**Product**
A gantry robot for precast concrete plants. It sets steel shutters on casting pallets and marks insert outlines, replacing heavy, inexact hand work. The supply includes feed conveyor, fence and one pallet.

**Buyer and volume**
- Integrators fit it to one plant at a time; 8 a year.
- Other pallet lengths must follow without a new design.

**Work**
- Pallet: 13,500 × 3,160 mm clear between side forms, face 700 mm above the floor. Plant drives move it.
- Set shutters and mark over the whole face.
- Concrete 70 mm deep may bow the face 1 mm at most across its width.
- Shutters: 3,100 × 60 × 70 mm. Payload 50 kg.
- Each has two magnets, switched by 36 mm knobs 660 mm apart. A knob is pushed from 40 to 20 mm above the shutter, with up to 1.4 kN.
- Shutter ends within ±3 mm.
- Travel 2.4 m/s both ways, lift 1.5 m/s, turn 120°/s, feed 0.5 m/s.
- The magazine delivers on two lanes 540 mm apart, 930 mm above the floor.

**Site**
- Bay: 18.5 m long, 8.5 m wide, 4.8 m high, fence included.
- Slab level varies by 30 mm.
- Installed mass, with pallet: 20 t at most.
- 400 V three-phase, 18 kW of drives; air at 6 bar.
- Cement dust, release oil, 5 to 35 °C. Electrical parts IP54.

**Safety**
- ISO 10218 and ISO 13857.
- Fence at least 1.8 m high, standing a 1 kN push at its top.
- Nothing may fall when power or air fails.

# The design

**What must be reached**

The gripper has to serve two feed lanes and a pallet beside them, so I give it 4,800 mm of travel across the bay. Along the bay, gripper and paint tip stand 110 mm apart, and both must cover 13,500 mm. A travel of 13,620 mm leaves about 5 mm to spare at each pallet end.

The lift has 1,000 mm. It reaches down to a shutter on the pallet, and at the top a carried shutter's underside is about 1,690 mm above the floor, clear of everything on pallet and conveyor.

**Raised runways instead of a walking portal**

A portal on floor rails would need four legs. In the bridge's own section these add 4 × 2.7 m × 89 kg/m = 960 kg to a moving mass of about 1,460 kg, and their rails would lie in the dirt. I put the runways on eight columns, so only the bridge moves.

The runways are 300 × 200 × 10 boxes. With the trolley at one end, a side carries about 9 kN. Over the 6 m middle span that gives FL³/48EI = 1.7 mm, taken as simply supported. Beside mid-span the runway slopes by up to 0.4 mrad, which also moves the gripper about 1 mm along the bay at pallet height and uses part of the ±3 mm.

M20 jack bolts let each runway rise 10 mm or drop 40 mm. Guide seats, racks and troughs come in 3 m modules, so another pallet length means another number of modules.

**A mast that hangs beside its beam**

Two beams with the mast between them would carry it centrally, but they add a second beam of about 500 kg. One beam leaves the mast 285 mm off its centre, a torque of 261 kg × 9.81 × 0.285 = 730 N m.

A closed 350 × 250 × 10 box twists so little that the gripper moves about 0.1 mm at pallet height. The same box slit open would be some 600 times softer in plain torsion. The beam sags 0.3 mm under trolley, mast and load.

One rail lies on the beam and one beneath it. The trolley is a C of three aluminium plates round both.

**Keeping the bridge square**

Two separate motors would rack the bridge if one tripped. One 7.5 kW motor with a 5:1 gearbox near mid-span turns a pinion at each end through 60 × 5 tubes.
- Speed: 3,000 / 5 rpm × 267 mm = 2.67 m/s.
- Force: 2,650 N rated, so 2,650 / 1,460 = 1.8 m/s².
- Wind-up of the tubes at peak torque: about 0.25 mm at the rack, and nearly equal on both sides.
- The tubes turn at 540 rpm and whirl near 1,280.

The rack teeth point down, so dust falls out. The left side is fixed to its guide blocks. The right floats 3.5 mm each way, against 2 mm of growth over 30 K.

The trolley has 3 kW at 5:1. That gives 2.67 m/s, and 1,120 N for about 380 kg.

**Lifting without a counterweight**

A counterweight would add over 200 kg to the trolley. The lift has 5 kW at 7:1 on a 31.8 mm pinion radius: 1.52 m/s and 3,100 N rated, against 261 kg × 9.81 = 2,560 N. The brake holds 32 × 7 / 0.0318 = 7.0 kN.

The mast is a 120 × 120 × 6 tube. Rails and rack move with it, and the guide blocks stay on the trolley.

**Turning a long shutter**

A 50 kg load 3.1 m long has 50 × 3.1² / 12 = 40 kg m². A 1 kW motor, a spur stage and a hollow 36:1 reducer (120:1 together) give 265 N m, so the load alone reaches 120°/s in 0.32 s. Cable and air pass through the reducer.

A diamond pin clocks the gripper. Its 0.03 to 0.045 mm of play at 62.5 mm radius becomes 0.7 to 1.1 mm at a shutter's end.

**Gripping oily steel**

Suction cups would leak on dusty, oily steel, so I use two pairs of toggle tongs. From a thrust of 1,600 N, links at 13° give 2.9 kN at a jaw's lowest tooth. With friction of 0.1, four jaws hold 1.16 kN against 490 N.

The gripper beam floats by 10 mm on four sprung shafts, so a landing first loads the mast only through the springs. Fitted with 12 mm of compression, they reach 4 × 3.3 N/mm × (12 + 10) mm = 0.3 kN. Then the sleeves meet, so the lift creeps down onto them. Two more cylinders press the knobs with 1,600 N each. A paint pot on its own 1,000 mm slide marks the pallet from 10 mm above it.

**Pallet, feed and fence**

The 8 mm skin lies on 28 ribs of 200 × 80 × 4. With 70 mm of concrete, a rib sags 0.8 mm.

Conveyor rollers of 60 mm at 160 rpm move shutters at 0.5 m/s. Side guides centre them before the pick-up stop.

The fence's mesh openings are 106 mm wide. ISO 13857 then asks for 850 mm to anything moving within reach, so the safety controller's zone ends that far inside the fence.

**Making eight a year**

No part repays a mould or casting pattern. Frames are sawn sections and laser-cut plates, welded, nearly all in S235. Guide seats are ground and tapped after welding, because welding pulls them out of line. Head and trolley plates are 6061 aluminium, to keep the moving mass down. Motors, gearboxes, guides, racks, cylinders and chains are bought.

**Cables, assembly and service**

Power, signals and air run through one energy chain per linear axis, with a small fourth one for the paint pot. Plug couplings on the bridge separate the long chain from the next.

Columns, runways and the conveyor's frame go up first, then rails, bridge, trolley and mast, head and gripper, energy chains and plotter, conveyor lanes, pallet, fence and most of the cables. For a change of lift motor, the mast rests on the trolley's buffer. Grease cartridges feed a felt pinion on each rack.

**Check against the brief**

The model below still lacks the knob catches and the plotter's rod lock named here; without them it must not be released.

- Coverage: met to the pallet's ends, missed along both side forms. The paint tip marks to 9 mm from either form, half its nozzle's width. With the tip only 20 mm below it, the spray head would meet the 70 mm high forms 73 mm from the left one or 47 mm from the right. The nozzle therefore reaches 90 mm below the head; 70 + 20 − 10 = 80 mm would just bring it level with the pushed knobs of shutters already set. To set a shutter lengthwise, an open jaw needs 74 mm from the gripper's axis to either form, and at the right that axis stops 80 mm short. For the buyer: may lengthwise shutters stay 44 mm clear of the left form and 50 mm of the right, and marks 9 mm clear of both?
- Payload 50 kg: met, with the lift at 83% of its rated force.
- Knobs: 1,600 N against 1.4 kN, with 0.5 mm of stroke left once the gripper rests on the shutter. The jaw teeth must hold the gripper down against this push. Once the knobs bottom it is the cylinders' full thrust, which needs friction of up to 3.2 / (4 × 2.9) = 0.28. To be tested. At the 0.1 taken for lifting, the jaws hold only 1.16 kN, so the lift first sets the mast's weight down on the float's stop sleeves and brakes it there. Without a shutter that weight is (261 − 50) kg × 9.81 = 2.07 kN, barely the missing 3.2 − 1.16 = 2.04 kN, and the brake must take any more; whether the gripper then rises by less than the 0.5 mm is to be tested. On the pallet the lift's stroke ends 14 mm after touchdown, and the touchdown switch needs 7 mm. Sleeves of 60 mm would need 40 mm and never meet. They are therefore 90 mm long, which leaves 10 mm of float and allows for a pallet face up to 4 mm low. Loose, they could ride up their shafts by that float, so each is pressed on with a narrower foot, 20 mm long.
- Speeds: met in open travel, with 2.67 m/s for 2.4 both ways, 1.52 m/s for 1.5 in the lift, 3,000 / 120 = 25 rpm or 150°/s for 120 in the turn, and the feed's 0.5 m/s. At full speed the bridge carries 4.2 kJ and its two buffers absorb about 1.6 kJ, so bridge and trolley are held to half speed near their ends.
- ±3 mm: to be tested.
- Pallet bow: met, under 0.9 mm against 1 mm.
- Bay: met, at 16.8 × 7.65 × 4.3 m in 18.5 × 8.5 × 4.8 m.
- Slab: met for runways and conveyor if heights are set out from a level at most 10 mm above the slab's lowest point, since the jacks rise only 10 mm. The pallet's wheel blocks and the fence posts have no jacks, and unpacked would stand up to 30 mm out of level. Each foot therefore comes with steel plates of its own outline, 1 + 2 + 2 + 5 + 10 + 10 = 30 mm, and with anchors that clamp 20 + 30 = 50 mm. They pack the feet up to the set-out level, or to the highest foot if that is higher, so the pallet never stands low under the lift. The model stands on a level slab and leaves these plates out; its anchors are still drawn for the 20 mm foot alone.
- Mass: 16.7 t by first estimate, about 17.9 t with the pieces added up, 18.3 t with every packing plate; to be weighed.
- Drives: met, 7.5 + 3 + 5 + 1 + 4 × 0.37 = 18.0 kW.
- Air: met; every cylinder force here is taken at 6 bar.
- 5 to 35 °C: met for the bridge's growth; bought units to be confirmed.
- IP54: met by plug boxes and head sensors; motors, valve terminal and switches to be confirmed.
- Cement dust and release oil: not shown for guides and seals. The guide blocks have wipers; their makers must confirm wipers, seals and service life in both.
- Magazine lanes: met, 540 mm apart with the roller tops at 930 mm.
- Other pallet lengths: met in 3 m steps of runway; column places, runway ends and the long chain's length change with them.
- Fence: height met, 2.0 m. At 1 kN a post sees 53 MPa, and one anchor pulls 2.0 kN m / 0.19 m = 10.6 kN, to be proved in the slab.
- ISO 10218 and 13857: to be assessed on site. A turning shutter sweeps 1,550 mm and could reach columns and fence, so safety depends on the controller's zones.
- Power or air loss: missed for a carried shutter and for the raised paint pot. Brakes hold the axes, and check valves hold tongs and plotter, but only while their air stays in. The pot would then sink, so the plotter's cylinder needs a spring-applied rod lock. How long trapped air holds a shutter, and whether it slips in a brake stop, is to be tested. At a friction of 0.1 it would slip, since the brake can pull 7.0 kN × 50 / 261 = 1.34 kN on it, and trapped air leaks away. Spring-closed catches must therefore hold the shutter under its knobs' heads, and open only when it stands on the pallet, since closed they would block the knobs' push. Still to be worked out are their shape beside the plungers, how they pass the heads at pick-up, and what opens them yet can't do so in the air; whether the knobs bear that load is to be tested.

One burden remains: each runway is welded into a single 15.2 m piece, which is awkward to transport.

design.py (build123d, millimetres) builds the pieces and their assembly, and ends with product, the parts list, where each made piece names the folder of its shop programs. Its other words: bodies: what moves as one, the first standing still; joins: how the copies of a body hold; joints: a tree, each at 0 in the pose drawn; stops: copies that meet at the end of a range; loops: pins that close a linkage; couples: gears, screws, belts and cables; springs: their two ends; order: each copy with the way it comes from, and how far; show: about six seconds of the product at work; stands: false if it is held, hung or bolted down; mounted: what a wall, door or bench holds; yearly: how many are made in a year; spec: the ratings, loads, sizes and flows of such a product; drives: what moves each axis; tools: tool points with their payload; harnesses: wires and cables with their ends, holds and runs, cut to length. Part 1 of 7:

FILE: design.py
"""Shuttering gantry robot for precast concrete pallets, with its feed conveyor, fence and a pallet.

x runs across the pallet (the robot's Y axis), y along it (the robot's X axis), z up.
"""
from math import atan2, acos, cos, degrees, dist, hypot, pi, radians, sin, tan

from build123d import *


X, Y, Z = Vector(1, 0, 0), Vector(0, 1, 0), Vector(0, 0, 1)
SIDES = (-1, 1)
ON = (Align.CENTER, Align.CENTER, Align.MIN)
UNDER = (Align.CENTER, Align.CENTER, Align.MAX)


def row(count, pitch, middle=0):
    return [middle + (k - (count - 1) / 2) * pitch for k in range(count)]


def grid(xs, ys):
    return [(x, y) for x in xs for y in ys]


def corners(dx, dy, x=0, y=0):
    return grid(row(2, dx, x), row(2, dy, y))


def moved(points, x, y):
    return [(x + u, y + v) for u, v in points]


def circle(d, count, start=45, x=0, y=0):
    return [(x + d / 2 * cos(a), y + d / 2 * sin(a)) for a in (radians(start + 360 * k / count) for k in range(count))]


# Metric fasteners: clearance hole, pitch, ISO 4762 head and key, ISO 4017 flats and head, ISO 4032 height
CLEAR = {4: 4.5, 5: 5.5, 6: 6.6, 8: 9, 10: 11, 12: 13.5, 16: 17.5, 20: 22, 24: 26}
PITCH = {4: 0.7, 5: 0.8, 6: 1, 8: 1.25, 10: 1.5, 12: 1.75, 16: 2, 20: 2.5, 24: 3}
CAP_HEAD = {4: (7, 3), 5: (8.5, 4), 6: (10, 5), 8: (13, 6), 10: (16, 8), 12: (18, 10)}
HEXAGON = {6: (10, 4, 5.2), 12: (18, 7.5, 10.8), 16: (24, 10, 14.8), 20: (30, 12.5, 18), 24: (36, 15, 21.5)}
FINE_PITCH = 1  # the barrels of sensors: M12 x 1 and M18 x 1, IEC 60947-5-2
PRESS, PIN_PRESS, BUSH_PRESS, RUN, LEAD_IN = 0.02, 0.03, 0.04, 0.05, 0.5

# Columns: welded H section of HEA 450 size
SPAN = 6000
COLUMN_Y = (-7200, -3000, 3000, 7200)
COLUMN_DEPTH, COLUMN_WIDTH, COLUMN_FLANGE, COLUMN_WEB, COLUMN_TOP = 440, 300, 20, 12, 2560
PLATE = 20  # feet, caps and saddles
COLUMN_LENGTH = COLUMN_TOP - 2 * PLATE
COLUMN_FOOT = (480, 340)  # stands on the floor; in the plant it lies under the screed
COLUMN_ANCHORS = corners(260, 190)
COLUMN_CAP, RUNWAY_SADDLE, COLUMN_JACKS = (470, 330), (380, 260), corners(300, 180)
JACK, JACK_LENGTH, JACK_GAP, JACK_HOLE = 20, 130, 60, 25
FLANGE_NUT = {12: (26, 1.8), 20: (42.8, 3)}  # DIN 6923

# Runways
RUNWAY = (200, 300, 10)  # width, height, wall
RUNWAY_LENGTH, RUNWAY_MIDDLE = 15000, 6000
RUNWAY_END = (RUNWAY_LENGTH - RUNWAY_MIDDLE) / 2
RUNWAY_VENTS, RUNWAY_VENT = grid(row(2, RUNWAY_MIDDLE - 120), [-25]), 40
RUNWAY_LOW = COLUMN_TOP + JACK_GAP + PLATE
RUNWAY_Z, RUNWAY_TOP = RUNWAY_LOW + RUNWAY[1] / 2, RUNWAY_LOW + RUNWAY[1]
RUNWAY_IN, RUNWAY_OUT = (SPAN - RUNWAY[0]) / 2, (SPAN + RUNWAY[0]) / 2
END_PLATE, END_PLATE_SHIFT, END_BUFFER, END_RIB, END_RIB_Z = (390, 330), 75, (150, 120), (360, 60), 90
MODULE = 3000  # length of each seat, rail, rack and trough
MODULE_Y = row(RUNWAY_LENGTH // MODULE, MODULE)

# Profile rail guides: rail width, height, waist, screw, counterbore, its depth;
# block top, gap under it, width, length, steel length, hole pitch, thread, thread depth
GUIDE_45 = dict(w=45, h=38, waist=33, screw=12, bore=20, sink=17, top=70, gap=9.5, width=86, length=139.4, steel=97, pitch=60, thread=10, deep=17)
GUIDE_35 = dict(w=34, h=29, waist=25, screw=8, bore=14, sink=12, top=55, gap=7.5, width=70, length=112.4, steel=80, pitch=50, thread=8, deep=12)
GUIDE_30 = dict(w=28, h=26, waist=20.5, screw=8, bore=14, sink=12, top=45, gap=6, width=60, length=97.4, steel=70, pitch=40, thread=8, deep=12)
GUIDE_20 = dict(w=20, h=17.5, waist=14.6, screw=5, bore=9.5, sink=8.5, top=30, gap=4.6, width=44, length=77.5, steel=50.5, pitch=32, along=36, thread=5, deep=6)

# Racks and 20-tooth pinions; the helical teeth are drawn straight at their transverse pitch
PINION_TEETH, PRESSURE_ANGLE, BACKLASH = 20, 20, 0.2
RACK_4 = dict(module=4, pitch=40 / 3, width=39, back=35, screw=10, holes=21)
RACK_3 = dict(module=3, pitch=10, width=29, back=26, screw=8, holes=15)
R_X, R_YZ = (PINION_TEETH * rack["pitch"] / (2 * pi) for rack in (RACK_4, RACK_3))

# X axis: rail and rack on each runway's inner face
SEAT_STOCK = 0.5  # each weldment is straightened and its guide seats ground in line; they are too long for the mill
X_SEAT = (140, 25 - SEAT_STOCK)
X_FACE = RUNWAY_IN - X_SEAT[1]
X_SEAT_Z = RUNWAY_TOP - X_SEAT[0] / 2
X_RAIL_Z, X_RACK_Z = 2910, 2827
X_RAIL_HOLES = row(8, 420)  # every fourth screw of each rail and rack is drawn
X_RAIL_Y, X_END_RAIL = row(len(MODULE_Y) - 1, MODULE), MODULE / 2  # the rails butt in the middle of the seats
X_END_RAIL_HOLES = [y + X_END_RAIL / 2 for y in X_RAIL_HOLES if y < 0]
X_RACK_HOLES = row(6, 500)
X_TRAVEL, BRIDGE_Y = 13620, -380

# Bridge; y is measured from the middle of its beam
BEAM, BEAM_Z = (250, 350, 10), 2875
BEAM_LOW, BEAM_TOP, BEAM_FACE = BEAM_Z - BEAM[1] / 2, BEAM_Z + BEAM[1] / 2, BEAM[0] / 2
BEAM_VENTS, BEAM_VENT = row(3, 1800), 25
CARRIAGE_T, CARRIAGE_LENGTH, CARRIAGE_MIDDLE, CARRIAGE_HEIGHT, CARRIAGE_TIP = 25, 1060, 660, 380, 130
# The left side of the bridge is bolted to its blocks over fitted shims; the right side floats across the span on sleeves
X_FLOAT, FLOAT_BUSH, FLOAT_COLLAR, SHIM_STOCK = 3.5, (23, 20, CARRIAGE_T), (30, 6), 0.25
FLOAT_SLEEVE = (FLOAT_BUSH[1] - RUN, CLEAR[10], CARRIAGE_T + 2 * X_FLOAT + FLOAT_COLLAR[1])
CARRIAGE_OUT = X_FACE - GUIDE_45["top"] - X_FLOAT
CARRIAGE_IN = CARRIAGE_OUT - CARRIAGE_T
X_BLOCKS = row(2, 900)
GUSSET, GUSSET_Z = (200, 270, 10), 2960
SHAFT_Y, SHAFT_Z = -240, X_RACK_Z - R_X
X_DRIVE_X, X_PAD = 80, (190, 250, 15)

# Servo motors: frame, length, spigot, bolt circle, screw, shaft, shaft length, socket pitch
X_SERVO = dict(frame=190, length=430, spigot=180, circle=215, screw=12, shaft=32, reach=58, sockets=50)
Y_SERVO = dict(frame=142, length=230, spigot=130, circle=165, screw=10, shaft=32, reach=58, sockets=50)
Z_SERVO = dict(Y_SERVO, length=350)
C_SERVO = dict(frame=80, length=190, spigot=70, circle=90, screw=6, shaft=19, reach=40, sockets=34)
SERVO_FLANGE, SERVO_CAP, SERVO_BRAKE, SPIGOT = 14, 45, 35, 3
SOCKET_OUT, SOCKET_BACK = 20, 20  # the two M23 sockets

# Right-angle gearboxes: cube, axis to motor face, output shaft, its ends, ratio
X_GEARBOX = dict(cube=170, neck=260, shaft=35, ends=(-146, 146), ratio=5, servo=X_SERVO)
Z_GEARBOX = dict(cube=140, neck=220, shaft=30, ends=(-68, 124), ratio=7, servo=Z_SERVO)
GEARBOX_FOOT, GEARBOX_FLANGE = 15, 18
PLANETARY = dict(d=115, length=130, spigot=80, circle=100, sun=20, ring=80, shaft=30, reach=76, ratio=5)
KEY, KEY_RISE = 10, 3  # DIN 6885

# X pinion cartridge, measured outward from the carriage plate's inner face
BEARING_6207, BEARING_6202, BEARING_6004, BEARING_CORNER = (35, 72, 17), (15, 35, 11), (20, 42, 12), 0.6
CARTRIDGE, CARTRIDGE_LENGTH, CARTRIDGE_FLANGE, CARTRIDGE_RIM, CARTRIDGE_LIP = 100, 46, 150, 16, 63
CARTRIDGE_SCREWS, CARTRIDGE_COVER, CARTRIDGE_LEAD, BEARING_GAP = circle(125, 4), 6, 1, 22
BEARING_FLOOR = 2 * BEARING_6207[2] + BEARING_GAP - CARTRIDGE_RIM
INNER_SPACER, OUTER_SPACER = (44, 35.2), (71.8, 64)

# Line shafts: a disc pack at each end takes up offset and the bridge's float; the split hubs clamp on keyed shafts
HUB, HUB_LENGTH, HUB_SLIT, HUB_SEAT, HUB_THREAD, HUB_SCREWS = 90, 55, 1, 20, 18, corners(62, 25, 0, 27.5)
COUPLING, COUPLING_T, DISC_GAP, DISC_PACK, DISC_BOLTS, LINE_TUBE = 120, 12, 13, 3, circle(94, 6), (60, 5)
KEYWAY_TOP = BEARING_6207[0] / 2 + KEY_RISE + 0.3
HUB_END, HUB_MIDDLE = CARRIAGE_IN - CARTRIDGE_RIM - BEARING_GAP, X_GEARBOX["ends"][1] - HUB_LENGTH
PINION_END = HUB_END - HUB_LENGTH - CARRIAGE_IN
LINE_LENGTH = {s: HUB_END - HUB_MIDDLE - s * X_DRIVE_X for s in SIDES}

# Y axis: one rail on the beam and one under it
Y_SEAT_LENGTH, Y_SEAT_T, Y_TOP_SEAT, Y_TOP_SEAT_Y, Y_LOW_SEAT = 5480, 16 - SEAT_STOCK, 110, 40, 50
Y_RAIL_LENGTH, Y_RAIL_Y, Y_RAIL_HOLES = 2720, 70, row(9, 320)
Y_RACK_LENGTH, Y_RACK_Y, Y_RACK_HOLES = 2700, -7, row(6, 500)
Y_LIMITS, MAST_X = (-2340, 2460), 610

# Trolley; x is measured from the mast, y from the middle of the beam
TROLLEY_X, TROLLEY_T, BACK_T = (-350, 230), 25, 20
TROLLEY_WIDTH, TROLLEY_MIDDLE = TROLLEY_X[1] - TROLLEY_X[0], sum(TROLLEY_X) / 2
BACK_IN = BEAM_FACE + 20  # the screw heads pass the beam's raw face by 12
BACK_OUT = BACK_IN + BACK_T
DECK_LOW = BEAM_TOP + Y_SEAT_T + GUIDE_35["top"]
DECK_TOP, DECK_FRONT = DECK_LOW + TROLLEY_T, -130
Y_SHIM = 4.5  # ground to the gap that is measured under each lower block
KEEL_TOP = BEAM_LOW - Y_SEAT_T - GUIDE_35["top"] - Y_SHIM
KEEL_LOW, KEEL_FRONT = KEEL_TOP - TROLLEY_T, 15
BACK_TOP = DECK_TOP + 38
Y_BLOCKS, BACK_SCREWS = (-240, 160), (-320, -170, -110, 98, 208)
Y_DRIVE = (-270, Y_RACK_Y - R_YZ)
Y_BUFFER_Y, Z_BUFFER = BEAM_FACE + 48, (-60, 85)
STRIKER, STRIKER_SCREWS, STRIKER_SHIFT, STRIKER_THREAD = (80, 130, 15), row(2, 104), Y_BUFFER_Y - BACK_IN - BACK_T / 2, 33
POST, POST_AT, POST_FOOT, POST_SCREWS = (50, 50, 4), (170, -80), (110, 100, 10), corners(86, 76)

# Z axis
MAST, MAST_LOW, MAST_TOP = (120, 120, 6), 2310, 3935
Z_SEAT, Z_RACK_SEAT = (116, Y_SEAT_T), (40, Y_SEAT_T)
Z_FACE = BACK_OUT + GUIDE_30["top"]
MAST_OFFSET = Z_FACE + Z_SEAT[1] + MAST[0] / 2
MAST_Y, MAST_HALF = BRIDGE_Y + MAST_OFFSET, MAST[0] / 2
Z_RAILS, Z_RAIL_LENGTH, Z_RAIL_Z, Z_RAIL_HOLES = row(2, 84), 1600, 3125, row(7, 240)
Z_BLOCKS = (DECK_LOW + TROLLEY_T / 2 - 420, DECK_LOW + TROLLEY_T / 2)
Z_DRIVE = (-203, BACK_OUT + GEARBOX_FOOT + Z_GEARBOX["cube"] / 2, 2900)
Z_RACK_LENGTH, Z_RACK_Z, Z_RACK_HOLES = 1200, 3050, row(5, 250)
Z_RACK_Y = Z_DRIVE[1] + R_YZ - MAST_OFFSET
Z_RANGE = (-690, 310)
MAST_CAP = (300, 140, 30)
MAST_PAD = (100, 100, 35)
LIFT_STOP, LIFT_STOP_AT, LIFT_DOWEL = (110, 80, 70), (-155, 2705), (12, 40)
LIFT_STOP_SCREWS, LIFT_STOP_DOWELS = grid(row(3, 26), [-21]) + [(0, 19)], grid(row(2, 52), [19])
FOOT_BUFFER = (LIFT_STOP_AT[0], -55)
MAST_RIB, MAST_RIB_Y = (50, 90, 10), -15
MAST_PORT = 25  # lets the gripper's cable and hose into the mast

# Polyurethane buffers: diameter, height, stud, stud length. Their stops bear the lift at full speed, and bridge and trolley at half of it,
# to which the safety controller holds them near each end
X_BUFFER, Y_BUFFER, STOP_BUFFER = (80, 120, 12, 18), (80, 60, 12, 18), (80, 40, 10, 10)
DOWN_BUFFER, UP_BUFFER = (100, 60, 12, 18), (100, 45, 12, 18)

# Turning head
HEAD_WIDTH, HEAD_Y, HEAD_T, HEAD_WALL, HEAD_LOW = 210, (-105, 155), 25, 20, 2070
HEAD_TOP = MAST_LOW - PLATE
HEAD_DEPTH, HEAD_MIDDLE = HEAD_Y[1] - HEAD_Y[0], sum(HEAD_Y) / 2
HEAD_ROOM, HEAD_Z = HEAD_TOP - HEAD_LOW - 2 * HEAD_T, (HEAD_TOP + HEAD_LOW) / 2
HEAD_SCREW_X, HEAD_SCREW_Y = row(2, HEAD_WIDTH - HEAD_WALL), (-80, 42, 130)
HEAD_DOWEL, HEAD_DOWEL_Y = (8, 30), (-20, 105)
HEAD_COVER_T, HEAD_COVER_SCREWS, HEAD_BORE = 4, corners(HEAD_WIDTH - HEAD_WALL, 90), 50
TURN_MODULE, TURN_TEETH, TURN_FACE = 2, (24, 80), 16  # greased through the rear cover's opening
TURN_OFFSET = TURN_MODULE * sum(TURN_TEETH) / 2
REDUCER = dict(d=181, rim=20, body=148, length=50, spigot=100, drum=120, face=65, bore=36, sleeve=56, ratio=36)
REDUCER_SCREWS, WHEEL_SCREWS, WHEEL_BORE = circle(165, 8, 22.5), circle(64, 4), 50
WHEEL_Z = HEAD_LOW + HEAD_T + 5
TURN_SHAFT = dict(collar=21, teeth_from=3, teeth_to=23, neck=25, shoulder=29, top=145, blend=1.5)  # above the lower bearing
TURN_JOURNAL, TURN_SEAT, BELLOWS = BEARING_6202[0] + 0.01, BEARING_6202[1] - PRESS, (45, 64)
UPPER_JOURNAL, UPPER_SEAT = BEARING_6004[0] + 0.01, BEARING_6004[1] - PRESS
TURN_BRACKET, TURN_POCKET, TURN_DOWEL = (140, 54, 44), (82, 26), (8, 60)
TURN_BRACKET_SCREWS, TURN_BRACKET_DOWELS = grid(row(2, 112), [12]), grid(row(2, 112), [-12])
TOOL_SCREWS, TOOL_DOWEL, TOOL_PILOT = circle(125, 6, 0), circle(125, 1, 30), 80  # ISO 9409-1-125-6-M10
# The dowel's shank is tight in the tool flange; its diamond head slips into the reducer's 10 H7 hole and only clocks the gripper
TOOL_PIN = dict(d=10, shank=19, length=32, head=9.97, across=8, flank=30, lead=1, tip=2)
TOOL_PIN_SEAT = TOOL_PIN["d"] - PIN_PRESS
TOOL_Z = HEAD_LOW - REDUCER["face"]
CAMERA, CAMERA_AT, CAMERA_TILT = (64, 110, 56), (45, -20), 45  # the lens looks down and ahead, past the sweep of the gripper beam
SENSOR_BOX, SENSOR_BOX_AT = (110, 90, 75), (80, 15)
LASER_FOOT, LASER_AT = (36, 30, 24), (-40, -45)

# Gripper, in its own frame
GRIPPER_TURN = -20
BODY, BODY_LID, BODY_LOW = (180, 180, 8), (205, 205, 20), 1755
BODY_LENGTH = TOOL_Z - BODY_LID[2] - BODY_LOW
BODY_Z = BODY_LOW + BODY_LENGTH / 2
BODY_FLANGE, BODY_WINDOW = (205, 320, 15), 150
GAUGE, GAUGE_Z = (60, 60, 20), 1912
HAND_HOLE, BODY_COVER, BODY_COVER_SCREWS = (84, 112, 20), (148, 130, 4), corners(126, 108)
# The beam floats on four hardened shafts in long ball bushes, which don't wedge when it lands on one end
GUIDE_PINS, GUIDE_PIN, GUIDE_CAP, GUIDE_THREAD, TOUCH = corners(120, 256), 20, (40, 9, 14), 20, 10  # the lift's stroke ends 14 after touchdown
BALL_BUSH = dict(d=32, length=80, flange=54, thick=8, screws=circle(43, 4), sink=5.1)
SPRING, SPRING_LENGTH = dict(wire=4, outer=50, active_coils=8, free_length=112), 100
STOP_SLEEVE = (40, 33, 20)  # outside, bore round the bush, length of the foot that grips the shaft
GRIP_BEAM, GRIP_TOP = (200, 760, 20), BODY_LOW - BODY_FLANGE[2] - SPRING_LENGTH
GRIP_LOW = GRIP_TOP - GRIP_BEAM[2]
GUIDE_LENGTH = BODY_LOW + BALL_BUSH["thick"] - GRIP_LOW
TONGS_Y, PLUNGER_Y = row(2, 420), row(2, 660)
CYLINDER = dict(side=75.5, length=74, holes=56.5, rod=16, shoulder=8, stroke=25, ports=(8, 66), fitting=52)  # ISO 21287, bore 63
CYLINDER_SENSOR = (34, 8, 6)
VALVES, VALVE_SCREWS, VALVE_PORTS, VALVE_PORT_Z = (80, 100, 100), grid([0], row(2, 120)), row(4, 22), 14
SHUT_STROKE = 20  # the rest of the stroke closes the jaws by 2 more, so they press whatever the tolerances
JAW_X, JAW_Z, JAW_KNEE, JAW_DROP, JAW_PAD, JAW_T = 60, 1480, 55, 70, 36, 20
JAW_TOOTH = (4, 1.5)  # pitch and depth
CROSS_X, CROSS_RISE, CROSS_BAR, CROSS_NECK = 16, 10, (56, 24), 22  # the links stand at 13 degrees, and each jaw presses with 2.9 kN
CROSS_Z = JAW_Z + JAW_KNEE + CROSS_RISE
ROD_TIP = GRIP_TOP - CYLINDER["shoulder"]
LINK, LINK_WIDTH, LINK_T = hypot(JAW_X - CROSS_X, CROSS_RISE), 22, 5
LINK_PIN, ROLLER_PIN, PIVOT_PIN = (10, 32), (10, 60), (12, 60)
CROSS_ROLLER, CROSS_ROLLER_RIM = (24, ROLLER_PIN[0] + RUN, 13.6), (30, 1.6)  # they guide the crosshead in the cheeks, and keep side loads off the rod
CHEEK_WIDTH, CHEEK_T, CHEEK_GAP, CHEEK_LOW, CHEEK_SCREWS = 170, 12, 36, 1446, row(2, 136)
JAW_SPACER = (22, 12.2, 7.8)
PLUNGER, PLUNGER_PAD, PLUNGER_LENGTH, PLUNGER_STUD, PLUNGER_HOLE, PLUNGER_EDGE = 22, (34, 12), 141.5, 30, 24, 1
TOUCH_SWITCH = (GUIDE_PINS[2][0], BODY_LOW + BALL_BUSH["thick"] + GUIDE_CAP[2] / 2)  # it faces a shaft's cap, and opens when that has risen by 7
TOUCH_REACH = GUIDE_PINS[1][1] - GUIDE_CAP[0] / 2 - 2 - BODY[1] / 2 + BODY[2]

# Plotter, on the back of the mast
PLOT_X, PLOT_SIDE, PLOT_LOW, PLOT_LENGTH, PLOT_STROKE, PLOT_ROD = 210, 76, 2550, 1120, 1000, 25
PLOT_ARM, PLOT_ARM_Z, PLOT_SCREWS = (290, 60, 12), (2950, 3550), row(2, 44)
PLOT_Y = MAST_HALF + PLOT_ARM[2] + PLOT_SIDE / 2
POT, POT_TOP, POT_LENGTH, POT_TIP, SPRAY_VALVE, SPRAY_GAP = 90, 2500, 320, 110, (120, 94, 20), 10  # the valve passes over side forms and pushed knobs
POT_HOSE, POT_FITTING, POT_PORT, POT_DUCT = 4, 10, (0, 60, -18.5), 30  # air enters through the pot's lid, above the paint
# The cylinder only lifts the pot: a slide on a profile rail guides it
PLOT_SLIDE, PLOT_SLIDE_AT, PLOT_SLIDE_TOP, PLOT_FOOT, PLOT_DRAIN = (50, 50, 5), (205, 185), 3940, (135, 70, 10), 11
PLOT_SHOULDER = POT_TOP + PLOT_FOOT[2]
PLOT_SLIDE_Z, PLOT_FACE = (PLOT_SHOULDER + PLOT_SLIDE_TOP) / 2, PLOT_SLIDE_AT[0] - PLOT_SLIDE[1] / 2
PLOT_BLOCKS, PLOT_RAIL_LENGTH, PLOT_RAIL_HOLES = (2680, 2900), 1320, row(8, 180)
PLOT_RAIL_Z = PLOT_SLIDE_TOP - PLOT_RAIL_LENGTH / 2
PLOT_PLATE, PLOT_PLATE_LOW, PLOT_STAY = (345, 145, 15), 2635, (115, 40, 30)
PLOT_SWITCH_Z, SLIDE_CLIPS, SLIDE_CLIP_X = (62, 1058), row(3, 290, 2830), -10
PLOT_CHAIN_Y, PLOT_CHAIN_START, PLOT_CHAIN_END, PLOT_BEND_Z, PLOT_CHAIN_ARM = 235, 3000, 3500, 3580, (270, 30, 15)

# Energy chains: width, height, bend radius, link pitch, side link and crossbar, the fixed end's ears, lengths of the fixed and the moving run
SHEET, DRIVER_T = 3, 6
BOX, BOX_SCREWS, BOX_SOCKET, BOX_FOOT = (160, 120, 80), corners(120, 144), (51, 83), 4  # plug boxes
BOX_GLANDS, GLAND_OUT = grid(row(3, 36), (20, 48)), 10
HOOD, HOOD_REACH = 26, 36  # a chain's end from the middle of its plug; the cables from the socket's mouth
TROUGH, TROUGH_X, TROUGH_Z = (200, 140), -3330, 2850
TROUGH_ARM, TROUGH_ARM_LENGTH, TROUGH_ARMS, TRAY_SCREWS = (60, 60, 6), 330, row(2, 1600), row(2, 144)
TROUGH_SCREWS, TROUGH_DROP, TROUGH_CLIP, COUNTERSINK = row(2, 100), (70, 400), 30, 11.2  # ISO 10642 M5
GLIDE_BAR, GLIDE_SCREWS, GLIDE_HOLE = (MODULE / 2, 24, 30), row(2, 1000), 7.5  # beyond the fixed end the upper run glides on these
TRAY, TRAY_Y, TRAY_Z = (190, 62), -225, 2980
FEED_TRAY, CHAIN_TRAY, TRAY_DROP = (-2700, -680), (-400, 2700), (-1780, -1420)
TRAY_ARM, TRAY_ARMS = (205, 40, 40), (-2520, -1215, -770, -260, 500, 1150, 2520)
TRAY_ARM_END = -BEAM_FACE - TRAY_ARM[0]
X_BEND_Y, Y_BEND_X, Z_BEND_Z = -4100, 1520, 3590
Y_CHAIN_X, X_CHAIN_END, Y_CHAIN_END = -300, -420, -60  # the moving ends are measured on bridge and trolley
Z_CHAIN_X, Z_BOX_Z, HEAD_BOX_Z = 145, 3180, 2640
X_CHAIN = dict(width=188, height=64, radius=150, pitch=100, side=13, bar=6, ear=110, ears=144, fixed=-X_BEND_Y, moving=BRIDGE_Y + X_CHAIN_END - X_BEND_Y)
Y_CHAIN = dict(X_CHAIN, width=110, radius=250, side=9, fixed=Y_BEND_X - Y_CHAIN_X, moving=Y_BEND_X - MAST_X - Y_CHAIN_END)
Z_CHAIN = dict(Y_CHAIN, width=72, height=46, radius=100, pitch=60, fixed=Z_BEND_Z - Z_BOX_Z - HOOD, moving=Z_BEND_Z - HEAD_BOX_Z - HOOD)
PLOT_CHAIN = dict(width=30, height=20, radius=60, pitch=30, side=4, bar=3, ear=20, ears=46, tongue=24,
                  fixed=PLOT_BEND_Z - PLOT_CHAIN_START, moving=PLOT_BEND_Z - PLOT_CHAIN_END)
SIDE_EAR, Z_CHAIN_EARS = 7, grid([20], row(2, 70))
# Brackets take each chain's last link; the cables are tied down just beyond it
CHAIN_BRACKET = dict(length=80, foot=34, web=60, thick=5, screw=6, screws=grid(row(2, 50), [20]))
SMALL_BRACKET = dict(length=36, foot=22, web=40, thick=3, screw=5, screws=grid(row(2, 20), [13.2]), tongue=24)
BRACKET_BACK, BRACKET_PLAY, TIE_OUT, TIE_HOLE = 50, 0.2, 30, 13
PLOT_CHAIN_X, PLOT_BRACKET_Z = PLOT_SLIDE_AT[0] - 2 * PLOT_CHAIN["radius"], PLOT_CHAIN_END + SMALL_BRACKET["length"] / 2
Z_BOX_X, Z_CHAIN_Y = Z_CHAIN_X + 2 * Z_CHAIN["radius"], BACK_OUT + DRIVER_T + HOOD_REACH
Z_BRACKET_SCREWS = grid([BACK_SCREWS[-1]], (3100, 3162))
HEAD_BRACKET_Y = Z_CHAIN_Y + HOOD_REACH + 1 - MAST_OFFSET
X_DRIVER_Z = TROUGH_Z + SHEET + X_CHAIN["height"] + 2 * X_CHAIN["radius"]
Y_DRIVER_Z = TRAY_Z + SHEET + Y_CHAIN["height"] + 2 * Y_CHAIN["radius"]
DRIVER_TUBE, DRIVER_Y, DRIVER_LOW, DRIVER_REACH = (60, 60, 5), -130, 2975, 420
X_BUNDLE, Y_BUNDLE, CONDUIT, MOTOR_BUNDLE, PLOT_BUNDLE, SPRAY_BUNDLE = 42, 36, 40, 24, 12, 8  # bores of the cable clips
DRIVER_CLIP_X, TRAY_CLIPS, CHAIN_CLIP_X, HOSE_CLIP_X = -3000, (-2350, -1900), -350, -85
TROLLEY_CLIP, CONDUIT_CLIP = (-185, -125), (125, -20)
RISER, RISER_CLIPS, RISER_AT = (2100, 90, 10), row(3, 1000), (1600, 2715, 1300)
PANEL, PANEL_RIM, PANEL_X = (510, 730), 30, (TRAY_ARMS[1] + TRAY_ARMS[2]) / 2
COUPLER, COUPLER_RISE, COUPLER_SCREWS, COUPLER_Z = (26, 90), 18, grid([0], row(2, 37)), row(10, 48, 2516)
RISER_EARTH, BRIDGE_EARTH, TROLLEY_EARTH, ARM_EARTH = (-900, -33), (100, 0), (-85, -118), (-48, 0)  # earth studs

# A grease cartridge feeds a felt pinion on each rack, a whole number of teeth from the drive's pinion
GREASE_Y, Y_GREASE, Z_GREASE_X, GREASE_OUTLET, GREASE_HOSE, GREASE_CLIP_Z = -50, (-150, 90), -325, (56, 0, 22), 6, 2980
X_FELT_Y, Y_FELT, Z_FELT_Z = SHAFT_Y - 9 * RACK_4["pitch"], (Y_DRIVE[0] + 15 * RACK_3["pitch"], Y_DRIVE[1]), Z_DRIVE[2] - 13 * RACK_3["pitch"]
FELT_GRIP, FELT_THREAD, GREASE_SCREW, GREASE_FITTING = 25, 20, 40, 45
FELT_BRACKET, FELT_BRACKET_SCREWS = (105, FELT_GRIP, 50), row(2, 26)
FELT_BRACKET_X = -MAST_HALF - Z_RACK_SEAT[1] - GUIDE_35["top"] - FELT_GRIP / 2

# Limit switches meet their cams just beyond each range, before the buffers
X_SWITCH, Y_SWITCH, Z_SWITCH = (200, 2705), (20, -90), (0, 3160)
SWITCH_REACH, SWITCH_LEAD, SWITCH_CLIP, DRIVER_LEAD_CLIP = 43, 4, (260, 3020), (375, 45)
LIMIT_CAM, MAST_CAM, OVERRUN = (78, 50, 20), (25, 20, 20), 3

# Conveyor
CONVEYOR_X, LANE_PITCH, LANE_WIDTH = -1615, 540, 180
SECTION = 3700
SECTION_Y = row(3, SECTION, SECTION / 2)  # it runs on to the magazine beyond these
PEDESTAL, PEDESTAL_Y, PEDESTAL_TOP = (140, 140, 8), row(4, 3450, 1845), 460
PEDESTAL_FOOT, PEDESTAL_ANCHORS, PEDESTAL_CAP, PEDESTAL_JACKS = (340, 300), corners(280, 240), (250, 250), corners(190, 190)
SPINE, CROSS_ARM, CROSS_ARM_LENGTH, CROSS_ARMS = (120, 200, 6), (80, 80, 6), 840, (-1600, -600, 600, 1600)
SPINE_LOW = PEDESTAL_TOP + JACK_GAP + PLATE
LANE_Z = SPINE_LOW + SPINE[1] + CROSS_ARM[1]
LANE_RAIL, LANE_SCREW = (55, 180, 35), 45  # foot, height and top flange; the screws stand outside the web, clear of the flange
RAIL_LENGTH, RAIL_ROLLERS = SECTION / 2, row(9, 200)
ROLLERS = [middle + y for middle in row(2, RAIL_LENGTH) for y in RAIL_ROLLERS]
ROLLER, ROLLER_AXLE, ROLLER_FLATS, ROLLER_RISE = 60, 20, 15, 80
SPROCKET, SPROCKET_AT, SPROCKET_TEETH, CHAIN_ROLLER = (50, 11), 62, 14, 8.5  # each chain is drawn as one band
GUIDE_RING, GUIDE_RINGS = (72, 4), (-47, 43)  # on each roller; a shutter's lip passes on either side
CENTRE_GUIDE, CENTRE_GUIDE_RISE, CENTRE_LEAD = (RAIL_LENGTH - 10, 55, 4), 124, (250, 18)  # just before the pick station they bring its body within 2 of the middle
CHAIN_GUIDE, WEAR_STRIP = (RAIL_LENGTH - 10, 32, 4), (24, 2)  # one holds the chain down on its sprockets, one carries its return strand
CHAIN_PITCH, CHAIN_OUT = 12.7, SPROCKET[0] / 2 + 9
IDLER_OUT, IDLER_DROP, TAKE_UP, CHAIN_FALL = 85, 30, 40, 150  # each chain ends on an idler in a slot
CHAIN_GUIDE_Z = (ROLLER_RISE - IDLER_DROP - CHAIN_OUT - WEAR_STRIP[1] - CHAIN_GUIDE[2], ROLLER_RISE + CHAIN_OUT + 1 + WEAR_STRIP[1])
LIGHT_HOLES, LIGHT_RISE, LIGHT_THREAD, LIGHT_CASE = (-790, -615, 615, 790), 158, 18, (50, 30, 50)
LIGHT_PLACES = ((0, 0), (0, 1), (1, 3), (2, 1), (3, 0), (5, 1))  # rail and hole of each light barrier along a lane
DRIVE_ROLLER = {-1: 3, 1: 0}  # the roller that each lane's gearmotors turn
GEARMOTOR_SCREWS, GEARMOTOR_GLANDS = corners(70, 70), [(215, y, 190) for y in row(2, 36)]
SPINE_CLIPS, SPINE_CLIP_Z, CONVEYOR_BUNDLE, RAIL_EARTH = (-1310, 220), -70, 16, (135, -30)
STOP_PLATE, STOP_LOW, STOP_PAD, STOP_SCREWS = (250, 355, 10), 690, (220, 130, 10), corners(170, 80)
STOP_BUFFER_AT = (0, 220)
STOP_STUB = SECTION / 2 + CROSS_ARMS[0] - CROSS_ARM[0] / 2 - STOP_PAD[2]

# Pallet and shutters; the plant's friction wheels, which move and hold the pallet, are left out
PALLET_X, PALLET_LENGTH, PALLET_FACE, PALLET_CLEAR, PALLET_SKIN = 960, 13500, 700, 3160, 8
PALLET_BEAM, PALLET_RIB, SIDE_FORM = (150, 300, 8), (80, 200, 4), (20, 70)
PALLET_Y = 340  # the middle of what gripper and plotter both reach
PALLET_PARTS, PALLET_RIBS = row(3, PALLET_LENGTH / 3, PALLET_Y), row(28, 495, PALLET_Y)
PALLET_LUG, PALLET_LUG_Y = (120, 80, 40), (-2140, -190)
PALLET_INSIDE = PALLET_CLEAR + 2 * SIDE_FORM[0]
PALLET_LOW = PALLET_FACE - PALLET_SKIN - PALLET_BEAM[1]
WHEEL_BLOCK, WHEEL, WHEEL_BLOCK_Y = (140, 220, 350), (200, 70), row(10, 1440)
WHEEL_FOOT, WHEEL_ANCHORS = (170, 380), grid([0], row(2, 310))
SHUTTER, KNOB = (3100, 60, 70), (36, 20)
CROSS_SHUTTER_Y, LONG_SHUTTER, CARRY = (-2560, 1040), (760, -950), 400

# Fence. The safety controller keeps a carried shutter inside it; light curtains close its two ends, and are muted for pallets and shutters
FENCE_X, FENCE_PITCH, FENCE_POST, FENCE_Z, FENCE_LUGS = 3650, 1850, 80, (150, 2000), (250, 1850)
FENCE_Y = row(10, FENCE_PITCH, 455)
FENCE_WALL, FENCE_FOOT, FENCE_ANCHORS, FENCE_PORT = 6, (220, 110), grid(row(2, 160), [0]), 30
FENCE_POST_LENGTH, FENCE_SCREWS = FENCE_Z[1] - PLATE + 10, 40
FENCE_POST_Z = PLATE + FENCE_POST_LENGTH / 2
FENCE_BAR, FENCE_WIRE, FENCE_MESH = 25, 4, (16, 6)
STOP_BUTTON, STOP_BUTTON_Z, STOP_POSTS = (68, 68, 53), 1300, (0, 3, 9)  # on each side: at both ends and by the pick station
CURTAIN, CURTAIN_Z = (30, 40), (300, 1800)


# ---------------------------------------------------------------- features and stock

def drill(points, d, face, depth):
    """Plain holes in the piece being built, down from a plane or from a height."""
    with Locations(face if isinstance(face, Plane) else Plane.XY.offset(face)):
        with Locations(*points):
            Cylinder(d / 2, depth, align=UNDER, mode=Mode.SUBTRACT)


def barrel(d, low, high, plane=Plane.XY, points=((0, 0),), mode=Mode.ADD):
    """Round bosses or bores in the piece being built, between two heights above a plane."""
    with Locations(plane.offset(low)):
        with Locations(*points):
            Cylinder(d / 2, high - low, align=ON, mode=mode)


def block(xs, ys, zs, mode=Mode.ADD):
    """A box in the piece being built, from and to on each axis."""
    with Locations((xs[0], ys[0], zs[0])):
        Box(xs[1] - xs[0], ys[1] - ys[0], zs[1] - zs[0], align=Align.MIN, mode=mode)


def plate(length, width, thick, *patterns, middle=(0, 0), radius=0):
    """A rectangular plate or flat bar on z = 0, with patterns (points, diameter) of through holes."""
    with BuildPart() as part:
        with BuildSketch():
            with Locations(middle):
                RectangleRounded(length, width, radius) if radius else Rectangle(length, width)
        extrude(amount=thick)
        for points, d in patterns:
            drill(points, d, thick, thick)
    return part.part


def tube(section, length, *patterns):
    """A box section along x, with patterns of holes in its top wall."""
    width, height, wall = section
    with BuildPart() as part:
        with BuildSketch(Plane.YZ):
            RectangleRounded(width, height, 2 * wall)
            RectangleRounded(width - 2 * wall, height - 2 * wall, wall, mode=Mode.SUBTRACT)
        extrude(amount=length / 2, both=True)
        for points, d in patterns:
            drill(points, d, height / 2, wall)
    return part.part


def ring(outside, bore, length, *patterns):
    with BuildPart() as part:
        with BuildSketch():
            Circle(outside / 2)
            Circle(bore / 2, mode=Mode.SUBTRACT)
        extrude(amount=length)
        for points, d in patterns:
            drill(points, d, length, length)
    return part.part


def turned(profile, *patterns):
    """A piece revolved about z from (radius, height) corners, with patterns (points, diameter, face, depth) of holes."""
    with BuildPart() as part:
        with BuildSketch(Plane.XZ):
            Polygon(*profile, align=None)
        revolve(axis=Axis.Z)
        for pattern in patterns:
            drill(*pattern)
    return part.part


def collared(outside, bore, length, collar, thick):
    """A sleeve with its collar on z = 0."""
    r = outside / 2
    return turned([(bore / 2, 0), (collar / 2, 0), (collar / 2, thick), (r, thick), (r, length - LEAD_IN), (r - LEAD_IN, length), (bore / 2, length)])


def folded(line, start, end):
    """Sheet folded along x; line runs through the middle of its thickness. Inside radius: one thickness."""
    with BuildPart() as part:
        with BuildSketch(Plane.YZ.offset(start)):
            with BuildLine():
                FilletPolyline(*line, radius=1.5 * SHEET)
            trace(line_width=SHEET)
        extrude(amount=end - start, dir=X)
    return part.part


def channel_line(width, height):
    side = (width - SHEET) / 2
    return [(-side, height), (-side, SHEET / 2), (side, SHEET / 2), (side, height)]


def rib(length, height, thick, toe=12):
    with BuildPart() as part:
        with BuildSketch():
            Polygon((toe, 0), (length, 0), (length, toe), (toe, height), (0, height), (0, toe), align=None)
        extrude(amount=thick)
    return part.part


def gear(teeth, radius, module, low, high):
    """An involute wheel between two heights, with a tooth on +x."""
    alpha = radians(PRESSURE_ANGLE)
    base, root, tip = radius * cos(alpha), radius - 1.25 * module, radius + module

    def point(r, angle):
        return (r * cos(angle), r * sin(angle))

    def half(r):
        phi = acos(min(base / r, 1))
        return pi / (2 * teeth) - BACKLASH / (2 * radius) + tan(alpha) - alpha - tan(phi) + phi

    radii = [max(base, root) + (tip - max(base, root)) * f for f in (0, 0.15, 0.4, 0.7, 1)]
    with BuildPart() as part:
        with BuildSketch(Plane.XY.offset(low)):
            with BuildLine():
                for a in (2 * pi * k / teeth for k in range(teeth)):
                    for s in SIDES:
                        Spline(*[point(r, a + s * half(r)) for r in radii])
                        if root < base:
                            Line(point(root, a + s * half(root)), point(base, a + s * half(base)))
                    ThreePointArc(point(tip, a - half(tip)), point(tip, a), point(tip, a + half(tip)))
                    ThreePointArc(point(root, a + half(root)), point(root, a + pi / teeth), point(root, a + 2 * pi / teeth - half(root)))
            make_face()
        extrude(amount=high - low, dir=Z)
    return part.part


def block_holes(guide, xs=(0,), ys=(0,)):
    return [p for x, y in grid(xs, ys) for p in corners(guide.get("along", guide["pitch"]), guide["pitch"], x, y)]


def gearbox_holes(size, x=0, y=0):
    return corners(size["cube"] - 24, size["cube"] + 32, x, y)


def unit_holes(size, x=0, y=0):
    """The two lugs of a small bought unit."""
    return grid([x], row(2, size[1] + 14, y))


def clip_hole(bore):
    """A cable clip's screw, from the middle of the cables."""
    return bore / 2 + 11


def clip_rise(bore):
    return bore / 2 + 3


# ---------------------------------------------------------------- standard parts

def make_cap_screw(d, length):
    head, key = CAP_HEAD[d]
    with BuildPart() as part:
        barrel(d, -length, 0)
        barrel(head, 0, d)
        with BuildSketch(Plane.XY.offset(d)):
            RegularPolygon(key / 2, 6, major_radius=False)
        extrude(amount=-0.55 * d, mode=Mode.SUBTRACT)
    return part.part


def make_countersunk_screw(d, length):
    with BuildPart() as part:
        add(turned([(0, -length), (d / 2, -length), (d / 2, (d - COUNTERSINK) / 2), (COUNTERSINK / 2, 0), (0, 0)]))
        with BuildSketch():
            RegularPolygon(0.3 * d, 6, major_radius=False)
        extrude(amount=-0.4 * d, mode=Mode.SUBTRACT)
    return part.part


def hexagon(d, low, height):
    with BuildPart() as part:
        with BuildSketch(Plane.XY.offset(low)):
            RegularPolygon(HEXAGON[d][0] / 2, 6, major_radius=False)
        extrude(amount=height)
    return part.part


def make_jack_bolt():
    with BuildPart() as part:
        add(hexagon(JACK, 0, HEXAGON[JACK][1]))
        barrel(JACK, -JACK_LENGTH, 0)
    return part.part


def make_flange_nut(d):
    with BuildPart() as part:
        add(hexagon(d, 0, d))
        barrel(FLANGE_NUT[d][0], 0, FLANGE_NUT[d][1])
        Hole(d / 2)
    return part.part


def make_anchor(d):
    """A floor anchor with its washer and nut; only what stands above the floor is drawn"""
    with BuildPart() as part:
        barrel(d, -PLATE, 1.5 * d)
        barrel(1.85 * d, 0, 4)
        add(hexagon(d, 4, HEXAGON[d][2]))
    return part.part


def make_stud(d, length):
    with BuildPart() as part:
        barrel(d, -length, 0)
        chamfer(part.edges().filter_by(GeomType.CIRCLE), 0.6)
    return part.part


def make_dowel(d, length):
    with BuildPart() as part:
        barrel(d, 0, length)
        chamfer(part.edges().filter_by(GeomType.CIRCLE), d / 10)
    return part.part


def make_inner_ring(bore, outside, width):
    with BuildPart() as part:
        add(ring(bore + 0.32 * (outside - bore), bore, width))
        chamfer(part.edges().filter_by(GeomType.CIRCLE).sort_by(SortBy.RADIUS)[:2], BEARING_CORNER)
    return part.part


def make_outer_ring(bore, outside, width):
    with BuildPart() as part:
        add(ring(outside, bore + 0.32 * (outside - bore) + 0.1, width))
        chamfer(part.edges().filter_by(GeomType.CIRCLE).sort_by(SortBy.RADIUS)[-2:], BEARING_CORNER)
        for face in (0.3, width):  # the seals lie below the rings' faces
            drill([(0, 0)], outside - 0.25 * (outside - bore), face, 0.3)
    return part.part


def make_buffer(d, height, stud, length):
    with BuildPart() as part:
        barrel(d, 0, height)
        fillet(part.edges().sort_by(Axis.Z)[-1], d / 6)
        barrel(stud, -length, 0)
    return part.part


def make_lubricator():
    """A grease cartridge on a foot with a swivelling side outlet."""
    with BuildPart() as part:
        add(turned([(0, -12), (5, -12), (5, 0), (11, 0), (11, 30), (32, 50), (32, 130), (35, 130), (35, 185), (25, 195), (0, 195)]))
        barrel(10, 0, GREASE_OUTLET[0], Plane.YZ, [GREASE_OUTLET[1:]])
    return part.part


def make_earth_stud(thread):
    with BuildPart() as part:
        barrel(6, -thread, 15)
        for low in (0, HEXAGON[6][2] + 2):  # the ring terminal lies between the nuts
            add(hexagon(6, low, HEXAGON[6][2]))
    return part.part


def make_lock_nut(d):
    with BuildPart() as part:
        add(hexagon(d, 0, HEXAGON[d][2]))
        barrel(0.9 * HEXAGON[d][0], 0, HEXAGON[d][2] + 1.8)
        Hole(d / 2)
    return part.part


def make_grommet(hole, wall):
    """The wall lies under z = 0."""
    with BuildPart() as part:
        barrel(hole, -wall, 0)
        barrel(hole + 6, 0, 2)
        barrel(hole + 2, -wall - 2, -wall)
        barrel(hole - 6, -wall - 2, 2, mode=Mode.SUBTRACT)
    return part.part


def make_edge_guard():
    """The sheet's edge is x = 0."""
    with BuildPart() as part:
        block((-12, 3), row(2, 96), (-2, SHEET + 2))
        fillet(part.edges().filter_by(Axis.Y).group_by(Axis.X)[-1], 2.5)
        block((-12, 0), row(2, 96), (0, SHEET), Mode.SUBTRACT)
    return part.part


def make_clip(bore):
    with BuildPart() as part:
        barrel(bore + 6, -10, 10, Plane.YZ, [(0, clip_rise(bore))])
        block((-10, 10), (-6, clip_hole(bore) + 8), (0, 3))
        barrel(bore, -10, 10, Plane.YZ, [(0, clip_rise(bore) + 0.1)], Mode.SUBTRACT)
        drill([(0, clip_hole(bore))], CLEAR[6], 3, 3)
    return part.part


# ---------------------------------------------------------------- guides, racks and pinions

def rail_bar(guide, length, play=0.0):
    w, n, h = guide["w"] / 2 + play, guide["waist"] / 2 + play, guide["h"]
    side = [(w, -play), (w, 0.45 * h), (n, 0.58 * h), (n, 0.68 * h), (w, 0.8 * h), (w, h + play)]
    with BuildPart() as part:
        with BuildSketch(Plane.YZ):
            Polygon(*side, *[(-y, z) for y, z in reversed(side)], align=None)
        extrude(amount=length / 2, both=True)
    return part.part


def make_rail(guide, length, holes):
    with BuildPart() as part:
        add(rail_bar(guide, length))
        drill(grid(holes, [0]), CLEAR[guide["screw"]], guide["h"], guide["h"])
        drill(grid(holes, [0]), guide["bore"], guide["h"], guide["sink"])
    return part.part


def make_guide_block(guide):
    with BuildPart() as part:
        block(row(2, guide["steel"]), row(2, guide["width"]), (guide["gap"], guide["top"]))
        block(row(2, guide["length"]), row(2, guide["width"] - 2), (guide["gap"], guide["top"] - 2))  # end caps and wipers
        add(rail_bar(guide, guide["length"], 0.1), mode=Mode.SUBTRACT)
        drill(block_holes(guide), guide["thread"], guide["top"], guide["deep"])
    return part.part

def make_rack(rack, length, holes):
    """Lies on z = 0 with its pitch line on the x axis and its teeth toward +y; each end is the middle of a gap."""
    m, p, slope = rack["module"], rack["pitch"], tan(radians(PRESSURE_ANGLE))
    flank = [(-p / 4 - 1.25 * m * slope, -1.25 * m), (-p / 4 + m * slope, m)]
    tooth = flank + [(-x, y) for x, y in reversed(flank)]
    teeth = [(middle + x, y) for middle in row(round(length / p), p) for x, y in tooth]
    with BuildPart() as part:
        with BuildSketch():
            Polygon((-length / 2, -1.25 * m), (-length / 2, -rack["back"]), (length / 2, -rack["back"]), (length / 2, -1.25 * m), *reversed(teeth), align=None)
        extrude(amount=rack["width"])
        drill(grid(holes, [-rack["holes"]]), CLEAR[rack["screw"]], rack["width"], rack["width"])
        drill(grid(holes, [-rack["holes"]]), CAP_HEAD[rack["screw"]][0] + 2, rack["width"], rack["screw"] + 1)
    return part.part


def make_x_pinion():
    """A shaft pinion with its keyway; z = 0 is the carriage plate's inner face."""
    start, end = X_FACE - CARRIAGE_IN - RACK_4["width"] - 3, PINION_END
    with BuildPart() as part:
        add(gear(PINION_TEETH, R_X, RACK_4["module"], start, start + RACK_4["width"] - 2))
        barrel(INNER_SPACER[0], BEARING_FLOOR, start)
        barrel(BEARING_6207[0] + PRESS, -CARTRIDGE_RIM, BEARING_FLOOR)
        barrel(BEARING_6207[0], end, BEARING_FLOOR)
        chamfer(part.edges().sort_by(Axis.Z)[0], 1)
        block((0, BEARING_6207[0] / 2 + KEY_RISE), row(2, KEY), (end + 5, end + 45), Mode.SUBTRACT)
        block((0, BEARING_6207[0] / 2 - 5), row(2, KEY), (end + 5, end + 45))
    return part.part


def make_key():
    with BuildPart() as part:
        block((BEARING_6207[0] / 2 - 5, BEARING_6207[0] / 2 + KEY_RISE), row(2, KEY), (0, 40))
    return part.part


def make_pinion():
    """Keyed and shrunk on the gearbox's shaft."""
    bore = PLANETARY["shaft"] - 2 * PRESS
    with BuildPart() as part:
        add(gear(PINION_TEETH, R_YZ, RACK_3["module"], 0, 30))
        barrel(50, 30, 48)
        barrel(bore, 0, 48, mode=Mode.SUBTRACT)
        block((0, bore / 2 + KEY_RISE + 0.3), row(2, KEY), (0, 48), Mode.SUBTRACT)
    return part.part


def felt_span(rack, gap):
    """Where the felt lies on its axle; gap is from the axle's shoulder to the rack's seat."""
    return gap - rack["width"] + 1, gap - 6


def make_felt_pinion(rack, radius, gap):
    with BuildPart() as part:
        add(gear(PINION_TEETH, radius, rack["module"], *felt_span(rack, gap)))
        barrel(12.1, 0, gap, mode=Mode.SUBTRACT)
    return part.part


def make_felt_axle(rack, gap):
    """Its shoulder is z = 0. The grease comes in through its hollow screw and leaves under the felt."""
    low, high = felt_span(rack, gap)
    with BuildPart() as part:
        add(hexagon(12, 0, low - 0.1))
        barrel(12, 0, high + 3)
        barrel(24, high + 0.1, high + 3)
        barrel(10, 0, FELT_THREAD, mode=Mode.SUBTRACT)
        barrel(3, 0, high - 5, mode=Mode.SUBTRACT)
        barrel(2, -7, 7, Plane.YZ, [(0, (low + high) / 2)], Mode.SUBTRACT)
    return part.part


def make_grease_screw():
    with BuildPart() as part:
        add(hexagon(12, 0, 8))
        barrel(10, -GREASE_SCREW, GREASE_FITTING)
        barrel(3, -GREASE_SCREW, GREASE_FITTING, mode=Mode.SUBTRACT)
    return part.part


# ---------------------------------------------------------------- servo motors and gearboxes

def make_servo_housing(size):
    """The flange face is z = 0 and the shaft points down; the sockets stand on the +y side."""
    frame, length = size["frame"], size["length"]
    notch = size["circle"] / 2 ** 1.5 - size["screw"] - 1
    with BuildPart() as part:
        with BuildSketch():
            RectangleRounded(frame, frame, frame / 14)
        extrude(amount=SERVO_FLANGE)
        with BuildSketch(Plane.XY.offset(SERVO_FLANGE)) as case:
            Rectangle(frame - 2, 2 * notch)
            Rectangle(2 * notch, frame - 2)
            fillet(case.vertices(), frame / 25)
        extrude(amount=length - SERVO_CAP - SERVO_FLANGE)
        with BuildSketch(Plane.XY.offset(length - SERVO_CAP - SERVO_BRAKE - 15)):  # the seam before the brake's shield
            Rectangle(frame, frame)
            Rectangle(frame - 5, frame - 5, mode=Mode.SUBTRACT)
        extrude(amount=2, mode=Mode.SUBTRACT)
        barrel(0.62 * frame, length - SERVO_CAP, length)
        chamfer(part.edges().sort_by(Axis.Z)[-1], 3)
        barrel(size["spigot"] - RUN, -SPIGOT, 0)
        for x in row(2, size["sockets"]):
            block(row(2, 16, x), (notch - 1, frame / 2 + SOCKET_OUT), (length - SOCKET_BACK - 55, length - SOCKET_BACK - 30))
            barrel(26, length - SOCKET_BACK - 55, length - SOCKET_BACK, points=[(x, frame / 2 + SOCKET_OUT)])
        barrel(0.8 * frame, 20, length - SERVO_CAP - 6, mode=Mode.SUBTRACT)
        barrel(0.5 * frame, length - SERVO_CAP, length - 5, mode=Mode.SUBTRACT)
        barrel(size["shaft"] + 0.1, -SPIGOT, length - SERVO_CAP, mode=Mode.SUBTRACT)
        drill(circle(size["circle"], 4), CLEAR[size["screw"]], SERVO_FLANGE, SERVO_FLANGE)
    return part.part


def servo_stack(size):
    return 26, size["length"] - SERVO_CAP - SERVO_BRAKE - 12


def make_servo_stator(size):
    with BuildPart() as part:
        barrel(0.8 * size["frame"], *servo_stack(size))
        barrel(0.55 * size["frame"], *servo_stack(size), mode=Mode.SUBTRACT)
    return part.part


def make_servo_brake(size):
    top = size["length"] - SERVO_CAP - 6
    with BuildPart() as part:
        barrel(0.7 * size["frame"], top - SERVO_BRAKE, top)
        drill([(0, 0)], size["shaft"] + 1, top, SERVO_BRAKE)
    return part.part


def make_servo_encoder(size):
    low = size["length"] - SERVO_CAP
    with BuildPart() as part:
        barrel(0.42 * size["frame"], low, low + 32)
        barrel(10.2, low, low + 22, mode=Mode.SUBTRACT)
    return part.part


def make_servo_rotor(size):
    with BuildPart() as part:
        barrel(size["shaft"], -size["reach"], size["length"] - SERVO_CAP - 1)
        chamfer(part.edges().sort_by(Axis.Z)[0], 1)
        barrel(0.55 * size["frame"] - 1.6, *servo_stack(size))
        barrel(size["shaft"] + 8, 20.1, 26)
        barrel(10, 0, size["length"] - SERVO_CAP + 20)
    return part.part


def motor_flange(servo, top):
    """A gearbox's flange for the servo, up to the motor's face."""
    with BuildPart() as part:
        with BuildSketch(Plane.XY.offset(top)):
            RectangleRounded(servo["frame"], servo["frame"], servo["frame"] / 14)
        extrude(amount=-GEARBOX_FLANGE)
        drill([(0, 0)], servo["spigot"], top, SPIGOT + 1)
        drill(circle(servo["circle"], 4), servo["screw"], top, GEARBOX_FLANGE)
    return part.part


def make_gearbox_housing(size):
    """The output lies along x, the motor stands on +z and the foot faces -y."""
    cube, half, neck = size["cube"], size["cube"] / 2, size["neck"]
    with BuildPart() as part:
        Box(cube - 10, cube, cube)
        fillet(part.edges().filter_by(Axis.X).group_by(Axis.Y)[-1], cube / 5)
        barrel(0.8 * cube, -half, half, Plane.YZ)  # bearing covers
        block(row(2, cube), (-half - GEARBOX_FOOT, -half), row(2, cube + 60))
        barrel(0.7 * cube, half, neck - GEARBOX_FLANGE)
        add(motor_flange(size["servo"], neck))
        barrel(0.86 * cube, -0.35 * cube, 0.35 * cube, Plane.YZ, mode=Mode.SUBTRACT)
        barrel(size["shaft"] + 0.1, -half, half, Plane.YZ, mode=Mode.SUBTRACT)
        barrel(30.1, 0, neck, mode=Mode.SUBTRACT)
        drill([(0, 0)], 62, neck, 70)
        drill(gearbox_holes(size), CLEAR[10], Plane.XZ.offset(half + GEARBOX_FOOT), GEARBOX_FOOT)
    return part.part


def clamp_hub(servo, top):
    """A gearbox's slit input hub, which grips the motor's shaft."""
    with BuildPart() as part:
        barrel(54, top - 69.9, top - 8)
        drill([(0, 0)], servo["shaft"], top, servo["reach"] + 2)
        block((0, 27), row(2, 2), (top - 40, top), Mode.SUBTRACT)
    return part.part


def make_gearbox_input(size):
    low, high = 0.25 * size["cube"], 0.4 * size["cube"]
    with BuildPart() as part:
        add(clamp_hub(size["servo"], size["neck"]))
        barrel(30, high + 1, size["neck"] - 65)
        with Locations((0, 0, low)):
            Cone(low / size["ratio"], (high + 1) / size["ratio"], high + 1 - low, align=ON)
    return part.part
